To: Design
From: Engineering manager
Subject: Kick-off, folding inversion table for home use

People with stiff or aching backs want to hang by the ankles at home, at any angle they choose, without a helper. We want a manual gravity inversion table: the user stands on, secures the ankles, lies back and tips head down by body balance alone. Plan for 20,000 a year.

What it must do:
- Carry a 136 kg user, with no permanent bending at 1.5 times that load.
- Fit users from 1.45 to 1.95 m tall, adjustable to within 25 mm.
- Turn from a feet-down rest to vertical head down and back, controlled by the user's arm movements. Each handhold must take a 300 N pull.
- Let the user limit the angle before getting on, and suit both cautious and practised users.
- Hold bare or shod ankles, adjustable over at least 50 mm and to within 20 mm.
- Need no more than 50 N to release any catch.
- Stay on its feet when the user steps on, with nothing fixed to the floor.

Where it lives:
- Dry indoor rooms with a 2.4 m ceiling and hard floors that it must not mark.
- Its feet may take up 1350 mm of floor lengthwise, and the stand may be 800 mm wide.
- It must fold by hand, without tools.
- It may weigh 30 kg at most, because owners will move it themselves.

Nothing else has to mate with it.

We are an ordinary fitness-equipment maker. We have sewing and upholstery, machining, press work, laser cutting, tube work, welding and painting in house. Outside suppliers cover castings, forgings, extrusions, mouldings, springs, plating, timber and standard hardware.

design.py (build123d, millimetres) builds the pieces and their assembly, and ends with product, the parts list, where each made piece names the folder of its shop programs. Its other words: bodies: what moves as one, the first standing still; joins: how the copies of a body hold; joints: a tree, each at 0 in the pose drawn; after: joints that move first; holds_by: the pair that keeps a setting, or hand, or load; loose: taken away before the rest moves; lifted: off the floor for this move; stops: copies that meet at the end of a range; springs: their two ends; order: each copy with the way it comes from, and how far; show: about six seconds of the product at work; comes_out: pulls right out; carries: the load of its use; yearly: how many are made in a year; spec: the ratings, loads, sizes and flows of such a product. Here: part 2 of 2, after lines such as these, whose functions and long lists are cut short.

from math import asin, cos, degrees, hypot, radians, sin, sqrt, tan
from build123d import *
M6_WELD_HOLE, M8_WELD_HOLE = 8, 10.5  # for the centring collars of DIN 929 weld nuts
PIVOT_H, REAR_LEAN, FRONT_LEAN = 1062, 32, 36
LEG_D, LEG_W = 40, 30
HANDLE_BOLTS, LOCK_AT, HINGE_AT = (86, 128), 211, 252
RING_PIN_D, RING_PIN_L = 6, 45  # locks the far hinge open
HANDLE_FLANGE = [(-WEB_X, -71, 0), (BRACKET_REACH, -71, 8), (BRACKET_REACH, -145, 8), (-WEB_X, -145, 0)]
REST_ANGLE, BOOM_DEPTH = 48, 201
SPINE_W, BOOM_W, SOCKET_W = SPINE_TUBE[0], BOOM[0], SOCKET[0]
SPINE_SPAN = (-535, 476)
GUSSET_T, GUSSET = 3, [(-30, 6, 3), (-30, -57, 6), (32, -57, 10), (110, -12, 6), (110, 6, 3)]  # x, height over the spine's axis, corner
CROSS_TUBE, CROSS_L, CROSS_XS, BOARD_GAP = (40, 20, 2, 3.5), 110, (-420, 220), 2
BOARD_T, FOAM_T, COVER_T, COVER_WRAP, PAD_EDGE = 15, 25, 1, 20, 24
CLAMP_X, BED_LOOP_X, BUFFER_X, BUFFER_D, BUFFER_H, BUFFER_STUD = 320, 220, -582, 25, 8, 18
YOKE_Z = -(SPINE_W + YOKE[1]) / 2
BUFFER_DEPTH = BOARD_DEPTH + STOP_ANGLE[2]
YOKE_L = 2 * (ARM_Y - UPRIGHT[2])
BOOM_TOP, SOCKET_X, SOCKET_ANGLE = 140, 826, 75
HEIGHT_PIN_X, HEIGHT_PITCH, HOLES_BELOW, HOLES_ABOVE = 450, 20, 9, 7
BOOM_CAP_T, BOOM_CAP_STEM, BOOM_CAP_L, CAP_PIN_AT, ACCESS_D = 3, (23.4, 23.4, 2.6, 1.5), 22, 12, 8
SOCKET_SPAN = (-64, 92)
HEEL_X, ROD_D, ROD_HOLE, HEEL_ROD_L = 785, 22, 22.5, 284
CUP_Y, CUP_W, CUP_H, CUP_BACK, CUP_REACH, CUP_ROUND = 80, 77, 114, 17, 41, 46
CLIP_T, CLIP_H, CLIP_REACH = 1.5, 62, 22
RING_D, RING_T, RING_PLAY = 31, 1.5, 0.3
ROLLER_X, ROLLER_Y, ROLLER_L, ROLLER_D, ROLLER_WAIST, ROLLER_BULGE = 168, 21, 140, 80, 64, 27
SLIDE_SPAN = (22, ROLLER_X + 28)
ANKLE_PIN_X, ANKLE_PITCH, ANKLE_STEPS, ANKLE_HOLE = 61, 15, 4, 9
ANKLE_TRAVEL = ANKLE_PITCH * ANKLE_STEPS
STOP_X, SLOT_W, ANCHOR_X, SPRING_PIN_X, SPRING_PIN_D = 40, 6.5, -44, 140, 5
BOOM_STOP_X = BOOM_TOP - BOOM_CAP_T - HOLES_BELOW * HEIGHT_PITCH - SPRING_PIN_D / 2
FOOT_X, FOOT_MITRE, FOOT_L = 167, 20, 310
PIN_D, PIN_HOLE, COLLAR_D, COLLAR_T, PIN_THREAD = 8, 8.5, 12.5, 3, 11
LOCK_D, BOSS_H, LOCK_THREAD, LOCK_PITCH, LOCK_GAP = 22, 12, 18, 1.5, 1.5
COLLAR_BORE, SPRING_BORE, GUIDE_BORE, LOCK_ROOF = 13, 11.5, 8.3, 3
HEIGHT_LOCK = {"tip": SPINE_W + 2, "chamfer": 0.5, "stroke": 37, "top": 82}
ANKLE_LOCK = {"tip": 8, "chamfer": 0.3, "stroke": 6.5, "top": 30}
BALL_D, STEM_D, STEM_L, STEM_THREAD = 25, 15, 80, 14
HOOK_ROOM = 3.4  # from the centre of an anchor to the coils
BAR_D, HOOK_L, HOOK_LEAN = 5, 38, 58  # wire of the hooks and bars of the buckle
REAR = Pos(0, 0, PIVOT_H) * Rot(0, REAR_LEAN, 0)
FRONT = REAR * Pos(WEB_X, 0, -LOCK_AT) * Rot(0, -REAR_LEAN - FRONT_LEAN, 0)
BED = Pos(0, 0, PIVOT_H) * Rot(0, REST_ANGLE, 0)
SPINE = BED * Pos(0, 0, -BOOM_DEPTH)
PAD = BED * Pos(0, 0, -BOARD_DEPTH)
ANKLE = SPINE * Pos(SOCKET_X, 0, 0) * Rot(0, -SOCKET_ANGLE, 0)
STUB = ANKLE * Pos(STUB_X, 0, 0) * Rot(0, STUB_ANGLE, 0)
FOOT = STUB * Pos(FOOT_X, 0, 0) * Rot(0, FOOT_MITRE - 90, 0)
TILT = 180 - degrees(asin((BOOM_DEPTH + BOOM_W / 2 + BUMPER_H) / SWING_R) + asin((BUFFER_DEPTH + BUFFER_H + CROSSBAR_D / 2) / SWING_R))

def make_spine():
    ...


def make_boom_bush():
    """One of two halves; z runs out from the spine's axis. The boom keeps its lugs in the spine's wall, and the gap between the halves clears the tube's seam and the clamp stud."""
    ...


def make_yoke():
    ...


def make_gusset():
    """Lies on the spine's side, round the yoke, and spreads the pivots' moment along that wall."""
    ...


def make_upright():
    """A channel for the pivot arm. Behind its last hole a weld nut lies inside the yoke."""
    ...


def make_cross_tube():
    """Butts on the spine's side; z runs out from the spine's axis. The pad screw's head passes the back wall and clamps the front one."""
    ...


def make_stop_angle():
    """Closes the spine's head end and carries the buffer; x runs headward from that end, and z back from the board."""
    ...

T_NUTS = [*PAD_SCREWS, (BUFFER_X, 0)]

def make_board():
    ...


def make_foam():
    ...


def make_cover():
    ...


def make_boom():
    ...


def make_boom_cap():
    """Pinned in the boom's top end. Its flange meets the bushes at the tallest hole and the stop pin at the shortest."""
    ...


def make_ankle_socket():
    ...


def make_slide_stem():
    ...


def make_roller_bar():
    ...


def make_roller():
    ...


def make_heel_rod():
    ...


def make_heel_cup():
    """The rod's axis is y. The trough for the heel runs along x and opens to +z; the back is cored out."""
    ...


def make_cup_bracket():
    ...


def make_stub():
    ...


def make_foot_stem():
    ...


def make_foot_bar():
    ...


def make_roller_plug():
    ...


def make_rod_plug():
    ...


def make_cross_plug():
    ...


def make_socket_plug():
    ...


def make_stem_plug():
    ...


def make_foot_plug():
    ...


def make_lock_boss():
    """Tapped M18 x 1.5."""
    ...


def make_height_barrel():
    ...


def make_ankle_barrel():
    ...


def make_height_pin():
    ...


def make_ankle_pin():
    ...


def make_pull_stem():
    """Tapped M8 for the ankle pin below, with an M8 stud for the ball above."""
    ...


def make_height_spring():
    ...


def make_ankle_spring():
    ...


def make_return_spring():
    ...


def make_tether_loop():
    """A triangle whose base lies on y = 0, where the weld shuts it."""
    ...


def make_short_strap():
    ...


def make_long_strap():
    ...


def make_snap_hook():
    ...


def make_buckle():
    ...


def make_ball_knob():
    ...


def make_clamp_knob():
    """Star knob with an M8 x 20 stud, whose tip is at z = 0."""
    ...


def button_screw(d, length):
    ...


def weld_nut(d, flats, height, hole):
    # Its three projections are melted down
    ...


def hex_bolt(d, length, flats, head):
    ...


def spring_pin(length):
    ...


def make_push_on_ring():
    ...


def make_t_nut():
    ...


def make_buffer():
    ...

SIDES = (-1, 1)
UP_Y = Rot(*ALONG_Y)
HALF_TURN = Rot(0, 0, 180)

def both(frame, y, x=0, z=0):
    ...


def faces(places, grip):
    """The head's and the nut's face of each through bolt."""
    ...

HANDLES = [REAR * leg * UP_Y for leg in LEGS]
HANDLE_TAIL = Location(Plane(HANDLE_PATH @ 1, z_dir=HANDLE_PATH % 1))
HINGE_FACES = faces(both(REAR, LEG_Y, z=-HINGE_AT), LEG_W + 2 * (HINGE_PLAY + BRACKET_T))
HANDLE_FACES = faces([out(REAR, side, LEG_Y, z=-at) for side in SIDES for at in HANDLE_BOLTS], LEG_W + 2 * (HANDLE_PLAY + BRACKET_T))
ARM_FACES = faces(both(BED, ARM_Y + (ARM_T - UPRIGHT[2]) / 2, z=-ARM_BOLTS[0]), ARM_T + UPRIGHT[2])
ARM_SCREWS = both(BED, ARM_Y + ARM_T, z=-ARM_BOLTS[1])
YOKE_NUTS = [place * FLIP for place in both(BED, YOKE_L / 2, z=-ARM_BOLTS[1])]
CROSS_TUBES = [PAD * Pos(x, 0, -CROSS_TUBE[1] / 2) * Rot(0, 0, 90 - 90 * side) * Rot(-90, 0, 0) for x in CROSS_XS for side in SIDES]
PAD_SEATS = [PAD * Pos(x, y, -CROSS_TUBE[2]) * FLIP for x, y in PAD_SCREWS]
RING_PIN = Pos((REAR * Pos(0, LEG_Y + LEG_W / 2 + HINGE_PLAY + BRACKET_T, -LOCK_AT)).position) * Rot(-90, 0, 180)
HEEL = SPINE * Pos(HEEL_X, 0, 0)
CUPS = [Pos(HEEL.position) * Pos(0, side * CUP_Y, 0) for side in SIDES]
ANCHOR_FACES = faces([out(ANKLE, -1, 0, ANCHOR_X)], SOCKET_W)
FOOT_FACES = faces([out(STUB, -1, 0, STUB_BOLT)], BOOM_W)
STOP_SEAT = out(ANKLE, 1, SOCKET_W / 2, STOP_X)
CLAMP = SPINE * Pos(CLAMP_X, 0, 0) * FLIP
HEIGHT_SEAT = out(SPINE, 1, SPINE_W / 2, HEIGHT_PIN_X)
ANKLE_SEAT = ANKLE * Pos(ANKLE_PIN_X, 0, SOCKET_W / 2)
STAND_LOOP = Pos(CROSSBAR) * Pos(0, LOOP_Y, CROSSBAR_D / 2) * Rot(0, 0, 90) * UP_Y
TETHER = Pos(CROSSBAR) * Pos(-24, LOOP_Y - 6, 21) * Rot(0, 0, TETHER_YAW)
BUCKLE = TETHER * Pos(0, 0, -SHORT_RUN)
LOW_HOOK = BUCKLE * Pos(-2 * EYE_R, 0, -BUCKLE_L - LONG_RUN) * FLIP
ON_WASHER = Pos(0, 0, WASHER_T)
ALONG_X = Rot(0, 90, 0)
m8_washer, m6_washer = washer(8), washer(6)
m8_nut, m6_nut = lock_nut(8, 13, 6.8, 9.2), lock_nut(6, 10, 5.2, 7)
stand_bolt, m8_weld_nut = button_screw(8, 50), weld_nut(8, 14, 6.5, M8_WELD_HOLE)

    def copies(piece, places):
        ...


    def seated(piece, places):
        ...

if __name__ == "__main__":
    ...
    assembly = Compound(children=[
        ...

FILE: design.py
        *seated(button_screw(8, 25), ARM_FACES[::2]),  # Arm bolt
        *seated(m8_nut, ARM_FACES[1::2]),  # Arm nut
        *seated(button_screw(8, 20), ARM_SCREWS),  # Arm screw
        *copies(m8_weld_nut, YOKE_NUTS),  # Yoke nut
        SPINE * make_spine(),  # Spine-1
        *copies(make_boom_bush(), both(SPINE, 0)),  # Boom bush

        SPINE * Pos(BOOM_STOP_X, 0, 0) * UP_Y * spring_pin(40),  # Boom stop-1
        SPINE * Pos(0, 0, YOKE_Z) * UP_Y * make_yoke(),  # Yoke-1
        *copies(make_gusset(), [SPINE * Pos(0, y, 0) * UP_Y for y in (-SPINE_W / 2, SPINE_W / 2 + GUSSET_T)]),  # Gusset
        *copies(make_upright(), [BED * Pos(0, side * YOKE_L / 2, 0) * Rot(0, 0, 90 - 90 * side) for side in SIDES]),  # Upright
        *copies(make_cross_tube(), CROSS_TUBES),  # Cross tube
        *copies(make_cross_plug(), [place * Pos(0, 0, SPINE_W / 2 + CROSS_L) for place in CROSS_TUBES]),  # Cross plug
        PAD * Pos(SPINE_SPAN[0], 0, 0) * Rot(0, 180, 0) * make_stop_angle(),  # Stop angle-1
        PAD * make_board(),  # Board-1
        PAD * make_foam(),  # Foam-1
        PAD * make_cover(),  # Cover-1
        *copies(make_t_nut(), [PAD * Pos(x, y, BOARD_T) for x, y in T_NUTS]),  # T nut
        *copies(m6_washer, PAD_SEATS),  # Pad washer
        *seated(button_screw(6, 16), PAD_SEATS),  # Pad screw
        BED * Pos(BUFFER_X, 0, -BUFFER_DEPTH) * make_buffer(),  # Buffer-1
        CLAMP * Pos(0, 0, SPINE_W / 2) * m8_weld_nut,  # Clamp nut-1
        CLAMP * Pos(0, 0, BOOM_W / 2) * make_clamp_knob(),  # Clamp knob-1
        HEIGHT_SEAT * make_lock_boss(),  # Height boss-1
        ANKLE_SEAT * make_lock_boss(),  # Lock boss-1
        HEIGHT_SEAT * make_height_barrel(),  # Height barrel-1
        HEIGHT_SEAT * make_height_pin(),  # Height pin-1
        HEIGHT_SEAT * Pos(0, 0, COLLAR_T) * make_height_spring(),  # Height spring-1
        ANKLE_SEAT * make_ankle_barrel(),  # Ankle barrel-1
        ANKLE_SEAT * make_ankle_pin(),  # Ankle pin-1
        ANKLE_SEAT * Pos(0, 0, COLLAR_T) * make_ankle_spring(),  # Ankle spring-1
        ANKLE_SEAT * Pos(0, 0, ANKLE_LOCK["top"] + 1) * make_pull_stem(),  # Pull stem-1
        *copies(make_ball_knob(), [HEIGHT_SEAT * Pos(0, 0, HEIGHT_LOCK["top"] + 1), ANKLE_SEAT * Pos(0, 0, ANKLE_LOCK["top"] + 1 + STEM_L)]),  # Ball knob
        SPINE * make_boom(),  # Boom-1
        ANKLE * make_ankle_socket(),  # Ankle socket-1
        SPINE * Pos(BOOM_TOP, 0, 0) * Rot(0, -90, 0) * make_boom_cap(),  # Boom cap-1
        SPINE * Pos(BOOM_TOP + CAP_PIN_AT, 0, 0) * UP_Y * spring_pin(30),  # Cap pin-1
        ANKLE * Pos(SOCKET_SPAN[0], 0, 0) * Rot(0, -90, 0) * make_socket_plug(),  # Socket plug-1
        STOP_SEAT * weld_nut(6, 11, 5, M6_WELD_HOLE),  # Stop nut-1
        STOP_SEAT * Pos(0, 0, 5) * button_screw(6, 12),  # Stop screw-1
        ANCHOR_FACES[1] * m6_washer,  # Anchor washer-1
        ANCHOR_FACES[0] * button_screw(6, 50),  # Anchor bolt-1
        ANCHOR_FACES[1] * ON_WASHER * m6_nut,  # Anchor nut-1
        ANKLE * Pos(ANCHOR_X + HOOK_ROOM, 0, 0) * ALONG_X * make_return_spring(),  # Return spring-1
        ANKLE * make_slide_stem(),  # Slide stem-1
        ANKLE * Pos(SPRING_PIN_X, 0, 0) * UP_Y * spring_pin(30),  # Spring pin-1
        ANKLE * Pos(SLIDE_SPAN[1], 0, 0) * ALONG_X * make_stem_plug(),  # Stem plug-1
        ANKLE * Pos(ROLLER_X, 0, 0) * UP_Y * make_roller_bar(),  # Roller bar-1
        *copies(make_roller(), [ANKLE * Pos(ROLLER_X, side * (ROLLER_Y + ROLLER_L / 2), 0) for side in SIDES]),  # Roller
        *copies(make_roller_plug(), both(ANKLE, ROLLER_Y + ROLLER_L, ROLLER_X)),  # Roller plug
        HEEL * UP_Y * make_heel_rod(),  # Heel rod-1
        *copies(make_heel_cup(), [cup * ALONG_X for cup in CUPS]),  # Heel cup
        *copies(make_cup_bracket(), CUPS),  # Cup bracket
        *copies(make_push_on_ring(), [face for cup in both(HEEL, CUP_Y) for face in faces([cup], CUP_W + 2 * (CLIP_T + RING_PLAY))]),  # Push ring
        *copies(make_rod_plug(), both(HEEL, HEEL_ROD_L / 2)),  # Rod plug
        STUB * make_stub(),  # Stub-1
        STUB * make_foot_stem(),  # Foot stem-1
        FOOT * UP_Y * make_foot_bar(),  # Foot bar-1
        *copies(make_foot_plug(), both(FOOT, FOOT_L / 2)),  # Foot plug
        FOOT_FACES[0] * hex_bolt(8, 45, 13, 5.3),  # Foot bolt-1
        FOOT_FACES[1] * m8_washer,  # Foot washer-1
        FOOT_FACES[1] * ON_WASHER * m8_nut,  # Foot nut-1
        STAND_LOOP * make_tether_loop(),  # Tether loop-1
        SPINE * Pos(BED_LOOP_X, 0, -SPINE_W / 2) * Rot(-90, 0, 0) * make_tether_loop(),  # Bed loop-1
        *copies(make_snap_hook(), [TETHER * Rot(0, HOOK_LEAN, 0), LOW_HOOK]),  # Snap hook
        TETHER * HALF_TURN * make_short_strap(),  # Short strap-1
        BUCKLE * make_buckle(),  # Buckle-1
        LOW_HOOK * make_long_strap(),  # Long strap-1
    ])


def point(place, z=0):
    return list((place * Pos(0, 0, z)).position)


def way(place, x=0, y=0, z=0):
    """A direction of a frame, in the product."""
    return list((place * Pos(x, y, z)).position - place.position)


def names(*pieces):
    """"Pin 2" gives Pin-1 and Pin-2, "Pin" gives Pin-1, and "Pin-2" stays."""
    found = []
    for piece in pieces:
        stem, _, count = piece.rpartition(" ")
        found += [f"{stem}-{k + 1}" for k in range(int(count))] if count.isdigit() else [piece if "-" in piece else f"{piece}-1"]
    return found


def made(material, finish, *pieces, **more):
    return {name: {"folder": name.lower().replace(" ", "_"), "material": material, "finish": finish, **more} for name in pieces}


def bought(part, *pieces, **more):
    return {name: {"bought": part, "finish": "zinc steel", **more} for name in pieces}


def thread(male, d, pitch, start, end):
    return {"male": male, "d": d, "pitch": pitch, "from": [0, 0, start], "to": [0, 0, end]}

def put(piece, direction=None, travel=60, **more):
    return {"put": [piece if piece[0] == "@" else names(piece)[0]], **({"from": direction, "travel": travel} if direction else {}), **more}


def bolted(kind, places, travel=70):
    """Washer and bolt from one side, washer and nut from the other."""
    steps = []
    for k, place in enumerate(places):
        steps += [put(f"{kind} washer-{k + 1}", way(place, z=1), 15), put(f"{kind} {'nut' if k % 2 else 'bolt'}-{k // 2 + 1}", way(place, z=1), 20 if k % 2 else travel)]
    return steps


def pinned(kind, places):
    """A cross bolt with one washer, under its nut."""
    return [put(f"{kind} bolt", way(places[0], z=1), 55), put(f"{kind} washer", way(places[1], z=1), 15), put(f"{kind} nut", way(places[1], z=1), 20)]


def group(name, *steps):
    return {"group": name, "steps": list(steps)}


STEEL, FRAME_STEEL = "mild steel S235", "structural steel S355"
GREY, BLACK, PLASTIC = "#62666a paint", "#1c1d1f paint", "#1a1a1b plastic"
PAIR = [(1, [0, -1, 0], [0, 1, 0]), (2, [0, 1, 0], [0, -1, 0])]  # copy, outward, inward
NEAR, FAR = PAIR[0][1], PAIR[1][1]
FOOTWARD, HEADWARD, FACE, BACK = way(BED, x=1), way(BED, x=-1), way(BED, z=1), way(BED, z=-1)
SLIDE_OUT, SLIDE_IN, LIFT = way(ANKLE, x=1), way(ANKLE, x=-1), way(ANKLE, z=1)
FOLD = REAR_LEAN + FRONT_LEAN - 0.2
USER = 1335  # newtons: 136 kg

product = {
    "name": "Inversion table",
    "yearly": 20000,
    "pieces": {
        **made(FRAME_STEEL, GREY, "Rear leg", "Front leg", "Floor tube", "Crossbar", "Hinge bracket", "Handle", "Pivot arm", "Boom", "Ankle socket", "Slide stem", "Roller bar", "Heel rod", "Stub", "Foot stem", "Foot bar", "Tether loop"),
        **made(FRAME_STEEL, BLACK, "Spine", "Yoke", "Cross tube", "Stop angle"),
        **made(STEEL, GREY, "Handle bracket", "Pivot barrel", "Axle"),
        **made(STEEL, BLACK, "Upright", "Gusset", "End disc"),
        **made(STEEL, GREY, "Lock boss", threads=[thread(False, LOCK_THREAD, LOCK_PITCH, 0, BOSS_H)]),
        **made(STEEL, BLACK, "Height boss", folder="lock_boss", threads=[thread(False, LOCK_THREAD, LOCK_PITCH, 0, BOSS_H)]),
        **made(FRAME_STEEL, BLACK, "Bed loop", folder="tether_loop"),
        **made("steel DC01", "zinc steel", "Cup bracket"),
        # Each lock is built at a bench, its pin held in a collet, and screwed into its boss as a unit; the threads take locking compound
        **made("free-cutting steel 11SMnPb30", "blackened steel", "Height barrel", "Ankle barrel", threads=[thread(True, LOCK_THREAD, LOCK_PITCH, LOCK_GAP, BOSS_H - 2.5)]),
        **made("bolt steel 23MnB4", "zinc steel", "Height pin", threads=[thread(True, 8, 1.25, HEIGHT_LOCK["top"] + 1, HEIGHT_LOCK["top"] + 1 + PIN_THREAD)]),
        **made("bolt steel 23MnB4", "zinc steel", "Ankle pin", threads=[thread(True, 8, 1.25, ANKLE_LOCK["top"] + 1, ANKLE_LOCK["top"] + 1 + PIN_THREAD)]),
        **made("free-cutting steel 11SMnPb30", "chrome", "Pull stem", threads=[thread(False, 8, 1.25, 0, STEM_THREAD), thread(True, 8, 1.25, STEM_L + 2.5, STEM_L + PIN_THREAD)]),
        **made("spring steel", "blackened steel", "Height spring", "Ankle spring", "Return spring"),
        **made("TPE", "#2a2b2d plastic", "Floor cap"),
        **made("TPE", PLASTIC, "Handle plug", "Roller plug", "Rod plug", "Cross plug", "Socket plug", "Stem plug", "Foot plug", "Pivot dome"),
        **made("PA6", PLASTIC, "Pivot bush", "Boom bush", "Boom cap"),
        **made("rubber NR", "black rubber", "Bumper", "Heel cup"),
        **made("foam", "black rubber", "Handle sleeve", "Roller"),  # the sleeve is a straight tube that the handle bends
        **made("foam", "light grey plastic", "Foam"),
        **made("plywood", "plywood", "Board"),
        **made("fabric", "#222123 plastic", "Cover"),  # vinyl-coated cloth, stretched over the pad by hand
        **made("fabric", "black rubber", "Short strap", "Long strap"),  # nylon webbing, hot-cut from the roll and sewn
        **bought("ISO7380 M8x50", "Hinge bolt", "Handle bolt"),
        **bought("ISO7380 M8x25", "Arm bolt"),
        **bought("ISO7380 M8x16", "Axle screw"),  # with a locking patch on the thread
        **bought("ISO7380 M8x20", "Arm screw"),  # with a locking patch on the thread
        **bought("ISO4017 M8x45", "Foot bolt"),
        **bought("ISO7089 M8", "Hinge washer", "Handle washer", "Arm washer", "Foot washer"),
        **bought("ISO7040 M8", "Hinge nut", "Handle nut", "Arm nut", "Foot nut"),
        **bought("ISO7380 M6x50", "Anchor bolt"),
        **bought("ISO7380 M6x16", "Pad screw"),
        **bought("ISO7380 M6x12", "Stop screw"),  # with a locking patch on the thread
        **bought("ISO7089 M6", "Pad washer", "Anchor washer"),
        **bought("ISO7040 M6", "Anchor nut"),
        **bought("TAPPING 4.8x16", "Bumper screw"),
        **bought("rubber buffer type D, 25 x 8, on a steel plate with stud M6 x 18", "Buffer", material="rubber NR", finish="black rubber", grams=14, threads=[thread(True, 6, 1, 0, BUFFER_STUD)]),
        **bought("ring pin with ball detent, 6 x 45", "Ring pin", material="steel", grams=16),
        **bought("weld nut DIN 929 M8", "Clamp nut", "Yoke nut", material="steel", finish=BLACK, grams=5, threads=[thread(False, 8, 1.25, -0.8, 6.5)]),
        **bought("weld nut DIN 929 M6", "Stop nut", material="steel", finish=GREY, grams=3, threads=[thread(False, 6, 1, -0.8, 5)]),
        **bought("pronged T-nut DIN 1624 M6", "T nut", material="steel", finish="zinc steel", grams=4, threads=[thread(False, 6, 1, -10.5, 0)]),
        **bought("slotted spring pin ISO 8752 5 x 30", "Spring pin", "Cap pin", material="spring steel", finish="blackened steel", grams=3),
        **bought("slotted spring pin ISO 8752 5 x 40", "Boom stop", material="spring steel", finish="blackened steel", grams=4),
        **bought("push-on retaining clip for a 22 mm shaft", "Push ring", material="spring steel", finish="zinc steel", grams=2),
        **bought("ball knob DIN 319 E 25 M8, with steel bush", "Ball knob", material="bakelite", finish=PLASTIC, grams=11, threads=[thread(False, 8, 1.25, 0, PIN_THREAD + 1)]),
        **bought("star knob DIN 6336 40 with steel stud M8 x 20", "Clamp knob", material="steel", finish=PLASTIC, grams=30, threads=[thread(True, 8, 1.25, 0, 20)]),  # its grip is bakelite
        **bought("snap hook of 5 mm spring wire for 38 mm webbing, 5 kN", "Snap hook", material="spring steel", finish="zinc steel", grams=22),
        **bought("cam buckle clip for 38 mm webbing, 5 kN", "Buckle", material="zinc", finish=BLACK, grams=90),
    },
    "bodies": {
        "rear frame": names("Rear leg 2"),
        "front frame": names("Front leg 2", "Floor tube-2", "Floor cap-3", "Floor cap-4", "Crossbar", "Bumper", "Bumper screw", "Hinge bracket 2", "Hinge washer 4", "Hinge bolt 2", "Hinge nut 2", "Tether loop-1", "Snap hook 2", "Short strap", "Buckle", "Long strap"),
        "bed": names("Spine", "Axle 2", "End disc 2", "Axle screw 2", "Pivot dome 2", "Pivot arm 2", "Arm washer 6", "Arm bolt 2", "Arm nut 2", "Arm screw 2", "Boom bush 2", "Boom stop", "Yoke", "Gusset 2", "Upright 2", "Yoke nut 2", "Cross tube 4", "Cross plug 4", "Stop angle", "Board", "Foam", "Cover", "T nut 5", "Pad washer 4", "Pad screw 4", "Buffer", "Clamp nut", "Height boss", "Height barrel", "Height spring", "Bed loop"),
        "boom": names("Boom", "Boom cap", "Cap pin", "Ankle socket", "Socket plug", "Stop nut", "Stop screw", "Anchor washer", "Anchor bolt", "Anchor nut", "Return spring", "Lock boss", "Ankle barrel", "Ankle spring", "Heel rod", "Push ring 4", "Rod plug 2", "Stub", "Foot stem", "Foot bar", "Foot plug 2", "Foot bolt", "Foot washer", "Foot nut"),
        "ankle slide": names("Slide stem", "Spring pin", "Stem plug", "Roller bar", "Roller 2", "Roller plug 2"),
        "height pin": names("Height pin", "Ball knob-1"),
        "ankle pin": names("Ankle pin", "Pull stem", "Ball knob-2"),
        "clamp knob": names("Clamp knob"),
        "ring pin": names("Ring pin"),
        "near cup": names("Heel cup-1", "Cup bracket-1"),
        "far cup": names("Heel cup-2", "Cup bracket-2"),
    },
    "joins": [
        # MIG welds, and projection welds on the nuts
        *[[f"{a}-{k}", b.replace("#", str(k)), "weld"] for k in (1, 2) for a, b in [
            ("Rear leg", "Floor tube-1"), ("Rear leg", "Pivot barrel-#"), ("Front leg", "Floor tube-2"), ("Front leg", "Crossbar-1"), ("Front leg", "Hinge bracket-#"),
            ("Handle", "Handle bracket-#"), ("Axle", "Pivot arm-#"), ("Upright", "Yoke-1"), ("Yoke nut", "Upright-#"), ("Gusset", "Spine-1"), ("Gusset", "Yoke-1")]],
        *[[piece, "Spine-1", "weld"] for piece in names("Cross tube 4", "Stop angle")],
        *[[*names(a, b), "weld"] for a, b in [
            ("Yoke", "Spine"), ("Clamp nut", "Spine"), ("Height boss", "Spine"), ("Bed loop", "Spine"), ("Tether loop-1", "Crossbar"), ("Boom", "Ankle socket"),
            ("Stub", "Ankle socket"), ("Lock boss", "Ankle socket"), ("Stop nut", "Ankle socket"), ("Foot stem", "Foot bar"), ("Roller bar", "Slide stem"), ("Heel rod", "Boom")]],
        *[[f"{a}-{k}", b.replace("#", str(k)), "press"] for k in (1, 2) for a, b in [
            ("Handle plug", "Handle-#"), ("Handle sleeve", "Handle-#"), ("Roller", "Roller bar-1"), ("Roller plug", "Roller bar-1"), ("Rod plug", "Heel rod-1"), ("Foot plug", "Foot bar-1"), ("Pivot dome", "End disc-#")]],
        *[[plug, tube, "press"] for plug, tube in zip(names("Cross plug 4"), names("Cross tube 4"))],
        # A bush is only a push fit; its flange is trapped between the barrel and the arm or end disc
        *[[f"{a}-{k + 1}", f"{b}-{k // 2 + 1}", "press"] for k in range(4) for a, b in [("Floor cap", "Floor tube"), ("Pivot bush", "Pivot barrel")]],
        *[[nut, "Board-1", "press"] for nut in names("T nut 5")],  # driven in by its prongs
        *[[*names(a, b), "press"] for a, b in [("Socket plug", "Ankle socket"), ("Stem plug", "Slide stem"), ("Spring pin", "Slide stem"), ("Boom stop", "Spine"), ("Cap pin", "Boom")]],
        *[[piece, "Board-1", "glue"] for piece in names("Foam", "Cover")],
        *[[ring, "Heel rod-1", "clamp"] for ring in names("Push ring 4")],
        ["Snap hook-1", "Tether loop-1", "linked"],
        # The webbing is wound round each bar, and its lap is shut with bar tacks
        *[[*names(a, b), "tie"] for a, b in [("Short strap", "Snap hook-1"), ("Short strap", "Buckle"), ("Long strap", "Snap hook-2")]],
        ["Buckle-1", "Long strap-1", "clamp"],
    ],
    "joints": [
        # The user's balance and the handles hold the bed; hooked to the bed loop, the tether ends the range early
        {"name": "tilt", "type": "hinge", "on": "rear frame", "moves": "bed", "at": point(BED), "axis": NEAR, "range": [0, TILT], "holds_by": "hand"},
        {"name": "ring pin", "type": "slide", "on": "front frame", "moves": "ring pin", "at": point(RING_PIN), "axis": FAR, "range": [0, RING_PIN_L], "loose": True},
        # To fold, the ring pin is drawn and the table is tipped onto its rear floor tube, not carried
        {"name": "fold", "type": "hinge", "on": "rear frame", "moves": "front frame", "at": point(REAR, -HINGE_AT), "axis": FAR, "range": [0, FOLD], "lifted": True,
         "after": {"ring pin": RING_PIN_L}, "holds_by": ["Ring pin-1", "Rear leg-2"]},
        {"name": "height pin", "type": "slide", "on": "bed", "moves": "height pin", "at": point(HEIGHT_SEAT), "axis": FAR, "range": [0, HEIGHT_LOCK["stroke"]]},
        {"name": "clamp", "type": "screw", "on": "bed", "moves": "clamp knob", "at": point(CLAMP), "axis": BACK, "pitch": 1.25, "range": [0, 9 * 360], "comes_out": True},
        {"name": "height", "type": "slide", "on": "bed", "moves": "boom", "at": point(SPINE * Pos(HEIGHT_PIN_X, 0, 0)), "axis": FOOTWARD, "range": [-HOLES_BELOW * HEIGHT_PITCH, HOLES_ABOVE * HEIGHT_PITCH],
         "after": {"height pin": HEIGHT_LOCK["stroke"], "clamp": 360}, "holds_by": ["Height pin-1", "Boom-1"]},
        {"name": "ankle pin", "type": "slide", "on": "boom", "moves": "ankle pin", "at": point(ANKLE_SEAT), "axis": LIFT, "range": [0, ANKLE_LOCK["stroke"]]},
        {"name": "ankle", "type": "slide", "on": "boom", "moves": "ankle slide", "at": point(ANKLE * Pos(ANKLE_PIN_X, 0, 0)), "axis": SLIDE_IN, "range": [0, ANKLE_TRAVEL],
         "after": {"ankle pin": ANKLE_LOCK["stroke"]}, "holds_by": ["Ankle pin-1", "Slide stem-1"]},
        *[{"name": cup, "type": "hinge", "on": "boom", "moves": cup, "at": point(CUPS[k]), "axis": NEAR, "holds_by": [f"Heel cup-{k + 1}", "Heel rod-1"]} for k, cup in enumerate(["near cup", "far cup"])],
    ],
    "stops": [{"joint": joint, "at": at, "between": names(a, b)} for joint, at, a, b in [
        ("tilt", 0, "Boom", "Bumper"), ("tilt", TILT, "Buffer", "Crossbar"),
        ("fold", 0, "Hinge bracket", "Rear leg"), ("fold", FOLD, "Front leg", "Floor cap"),
        ("height pin", 0, "Height pin", "Spine"), ("height pin", HEIGHT_LOCK["stroke"], "Height pin", "Height barrel"),
        ("ankle pin", 0, "Ankle pin", "Ankle socket"), ("ankle pin", ANKLE_LOCK["stroke"], "Ankle pin", "Ankle barrel"),
        ("ankle", 0, "Slide stem", "Stop screw"), ("ankle", ANKLE_TRAVEL, "Slide stem", "Stop screw"), ("clamp", 0, "Clamp knob", "Boom"),
        ("height", -HOLES_BELOW * HEIGHT_PITCH, "Boom cap", "Boom stop"), ("height", HOLES_ABOVE * HEIGHT_PITCH, "Boom cap", "Boom bush")]],
    "springs": [
        {"copy": "Height spring-1", "from": ["height pin", point(HEIGHT_SEAT, COLLAR_T)], "to": ["bed", point(HEIGHT_SEAT, HEIGHT_LOCK["top"] - LOCK_ROOF)]},
        {"copy": "Ankle spring-1", "from": ["ankle pin", point(ANKLE_SEAT, COLLAR_T)], "to": ["boom", point(ANKLE_SEAT, ANKLE_LOCK["top"] - LOCK_ROOF)]},
        {"copy": "Return spring-1", "from": ["boom", point(ANKLE * ALONG_X, ANCHOR_X + HOOK_ROOM)], "to": ["ankle slide", point(ANKLE * ALONG_X, SPRING_PIN_X - HOOK_ROOM)]},
    ],
    "order": [
        put("Floor tube-1"),
        *[step for k, _, _ in PAIR for step in (put(f"Rear leg-{k}", way(REAR, z=1)), put(f"Pivot barrel-{k}", way(REAR, z=1)))],
        *[step for k, outward, inward in PAIR for step in (put(f"Floor cap-{k}", outward), put(f"Pivot bush-{2 * k - 1}", inward), put(f"Pivot bush-{2 * k}", outward))],
        group("front frame",
              put("Floor tube-2"), put("Front leg-1", way(FRONT, z=1)), put("Front leg-2", way(FRONT, z=1)), put("Crossbar", way(FRONT, x=1)),
              put("Hinge bracket-1", way(REAR, x=-1)), put("Hinge bracket-2", way(REAR, x=-1)), put("Tether loop-1", [0, 0, 1]),
              put("Floor cap-3", NEAR), put("Floor cap-4", FAR), put("Bumper", FACE), put("Bumper screw", FACE)),
        put("@front frame", way(REAR, x=1), 100),
        *bolted("Hinge", HINGE_FACES), put("Ring pin", FAR),
        *[step for k, outward, inward in PAIR for step in (
            group(f"arm {k}", put(f"Pivot arm-{k}"), put(f"Axle-{k}", outward)), put(f"@arm {k}", inward, 110),
            *[put(f"{piece}-{k}", outward) for piece in ("End disc", "Axle screw", "Pivot dome")])],
        group("bed",
              put("Spine"), put("Yoke", BACK), put("Gusset-1", NEAR, 260), put("Gusset-2", FAR, 260), put("Stop angle", HEADWARD),
              *[put(tube, way(place, z=1)) for tube, place in zip(names("Cross tube 4"), CROSS_TUBES)],
              *[step for k, outward, inward in PAIR for step in (group(f"upright {k}", put(f"Upright-{k}"), put(f"Yoke nut-{k}", inward)), put(f"@upright {k}", outward))],
              put("Clamp nut", BACK), put("Bed loop", BACK), put("Height boss", FAR), put("Boom stop", FAR),
              *[put(plug, way(place, z=1)) for plug, place in zip(names("Cross plug 4"), CROSS_TUBES)],
              group("backrest", put("Board"), *[put(nut, FACE) for nut in names("T nut 5")], put("Foam", FACE), put("Cover", FACE, 80)),
              put("@backrest", FACE, 120), put("Buffer", BACK, 30),
              *[put(f"Pad {part}-{k + 1}", BACK, 45) for k in range(4) for part in ("washer", "screw")]),
        put("@bed", BACK, 130),
        *bolted("Arm", ARM_FACES, 30),
        *[step for k, outward, _ in PAIR for step in (put(f"Arm washer-{4 + k}", outward, 15), put(f"Arm screw-{k}", outward, 20))],
        group("boom",
              put("Ankle socket"), put("Stop nut", FAR), put("Lock boss", LIFT), put("Boom", HEADWARD), put("Stub", way(STUB, x=1)), put("Heel rod", FAR, 180),
              group("slide",
                    put("Slide stem"), put("Roller bar", FAR, 200), put("Return spring", SLIDE_IN, 140), put("Spring pin", FAR), put("Stem plug", SLIDE_OUT),
                    *[step for k, outward, _ in PAIR for step in (put(f"Roller-{k}", outward, 160), put(f"Roller plug-{k}", outward))]),
              put("@slide", SLIDE_OUT, 160), *pinned("Anchor", ANCHOR_FACES), put("Socket plug", SLIDE_IN), put("Stop screw", FAR),
              group("ankle lock", put("Ankle pin"), *[put(piece, LIFT) for piece in ("Ankle spring", "Ankle barrel", "Pull stem", "Ball knob-2")]), put("@ankle lock", LIFT),
              *[step for k, outward, _ in PAIR for step in (
                  group(f"cup {k}", put(f"Heel cup-{k}"), put(f"Cup bracket-{k}", [-1, 0, 0])),
                  put(f"Push ring-{2 * k}", outward, 120), put(f"@cup {k}", outward, 120), put(f"Push ring-{2 * k - 1}", outward), put(f"Rod plug-{k}", outward))],
              group("foot bar", put("Foot bar"), put("Foot stem", way(STUB, x=-1)), put("Foot plug-1", NEAR), put("Foot plug-2", FAR)),
              put("@foot bar", way(STUB, x=1), 100), *pinned("Foot", FOOT_FACES)),
        # The cap goes in ahead of the bushes; the boom takes it onto its end, and it is pinned through the spine's access holes
        put("Boom cap", FOOTWARD, 350),
        *[put(f"Boom bush-{k}", path=[[0, 2.5 * inward[1], 0], way(BED, x=210)]) for k, _, inward in PAIR],
        put("@boom", FOOTWARD, 350), put("Cap pin", FAR),
        group("height lock", put("Height pin"), *[put(piece, FAR, 100) for piece in ("Height spring", "Height barrel", "Ball knob-1")]), put("@height lock", FAR),
        put("Clamp knob", BACK, 30),
        *[step for k, _, _ in PAIR for step in (
            group(f"handle {k}", put(f"Handle bracket-{k}"), put(f"Handle-{k}", way(REAR, x=1)), put(f"Handle sleeve-{k}", along=f"Handle-{k}"),
                  put(f"Handle plug-{k}", way(HANDLES[0] * HANDLE_TAIL, z=1))),
            put(f"@handle {k}", turn={"at": point(REAR * Pos(LEG_D / 2, 0, HANDLE_FLANGE[-1][1])), "axis": FAR, "angle": 5}, path=[way(REAR, x=45), [0, 120 * SIDES[k - 1], 0]]))],
        *bolted("Handle", HANDLE_FACES),
        # The straps are sewn to hooks and buckle at a bench, and the finished tether is clipped on
        put("Snap hook-1", in_place="opened"), put("Buckle", [-1, 0, 0]), put("Short strap", in_place="threaded"),
        put("Long strap", in_place="threaded"), put("Snap hook-2", in_place="opened"),
    ],
    "show": [
        {"move": {"near cup": 90 - REST_ANGLE, "far cup": 90 - REST_ANGLE, "ankle pin": ANKLE_LOCK["stroke"]}, "seconds": 0.6},
        {"move": {"ankle": 3 * ANKLE_PITCH}, "seconds": 0.7},
        {"move": {"ankle pin": 0}, "seconds": 0.3},
        {"move": {"tilt": TILT}, "seconds": 2.4},
        {"move": {"tilt": 0}, "seconds": 2},
    ],
    "carries": [{"on": ["Cover-1"], "newtons": USER}, {"on": ["Foot bar-1"], "newtons": USER}],
    "spec": {"size": [1270, 700, 1490], "grams": 34000, "loads": [
        {"on": "Foot bar-1", "newtons": USER, "way": FOOTWARD},
        {"on": "Roller bar-1", "newtons": USER, "way": HEADWARD},
        {"on": "Heel rod-1", "newtons": USER / 2, "way": HEADWARD},
    ]},
}
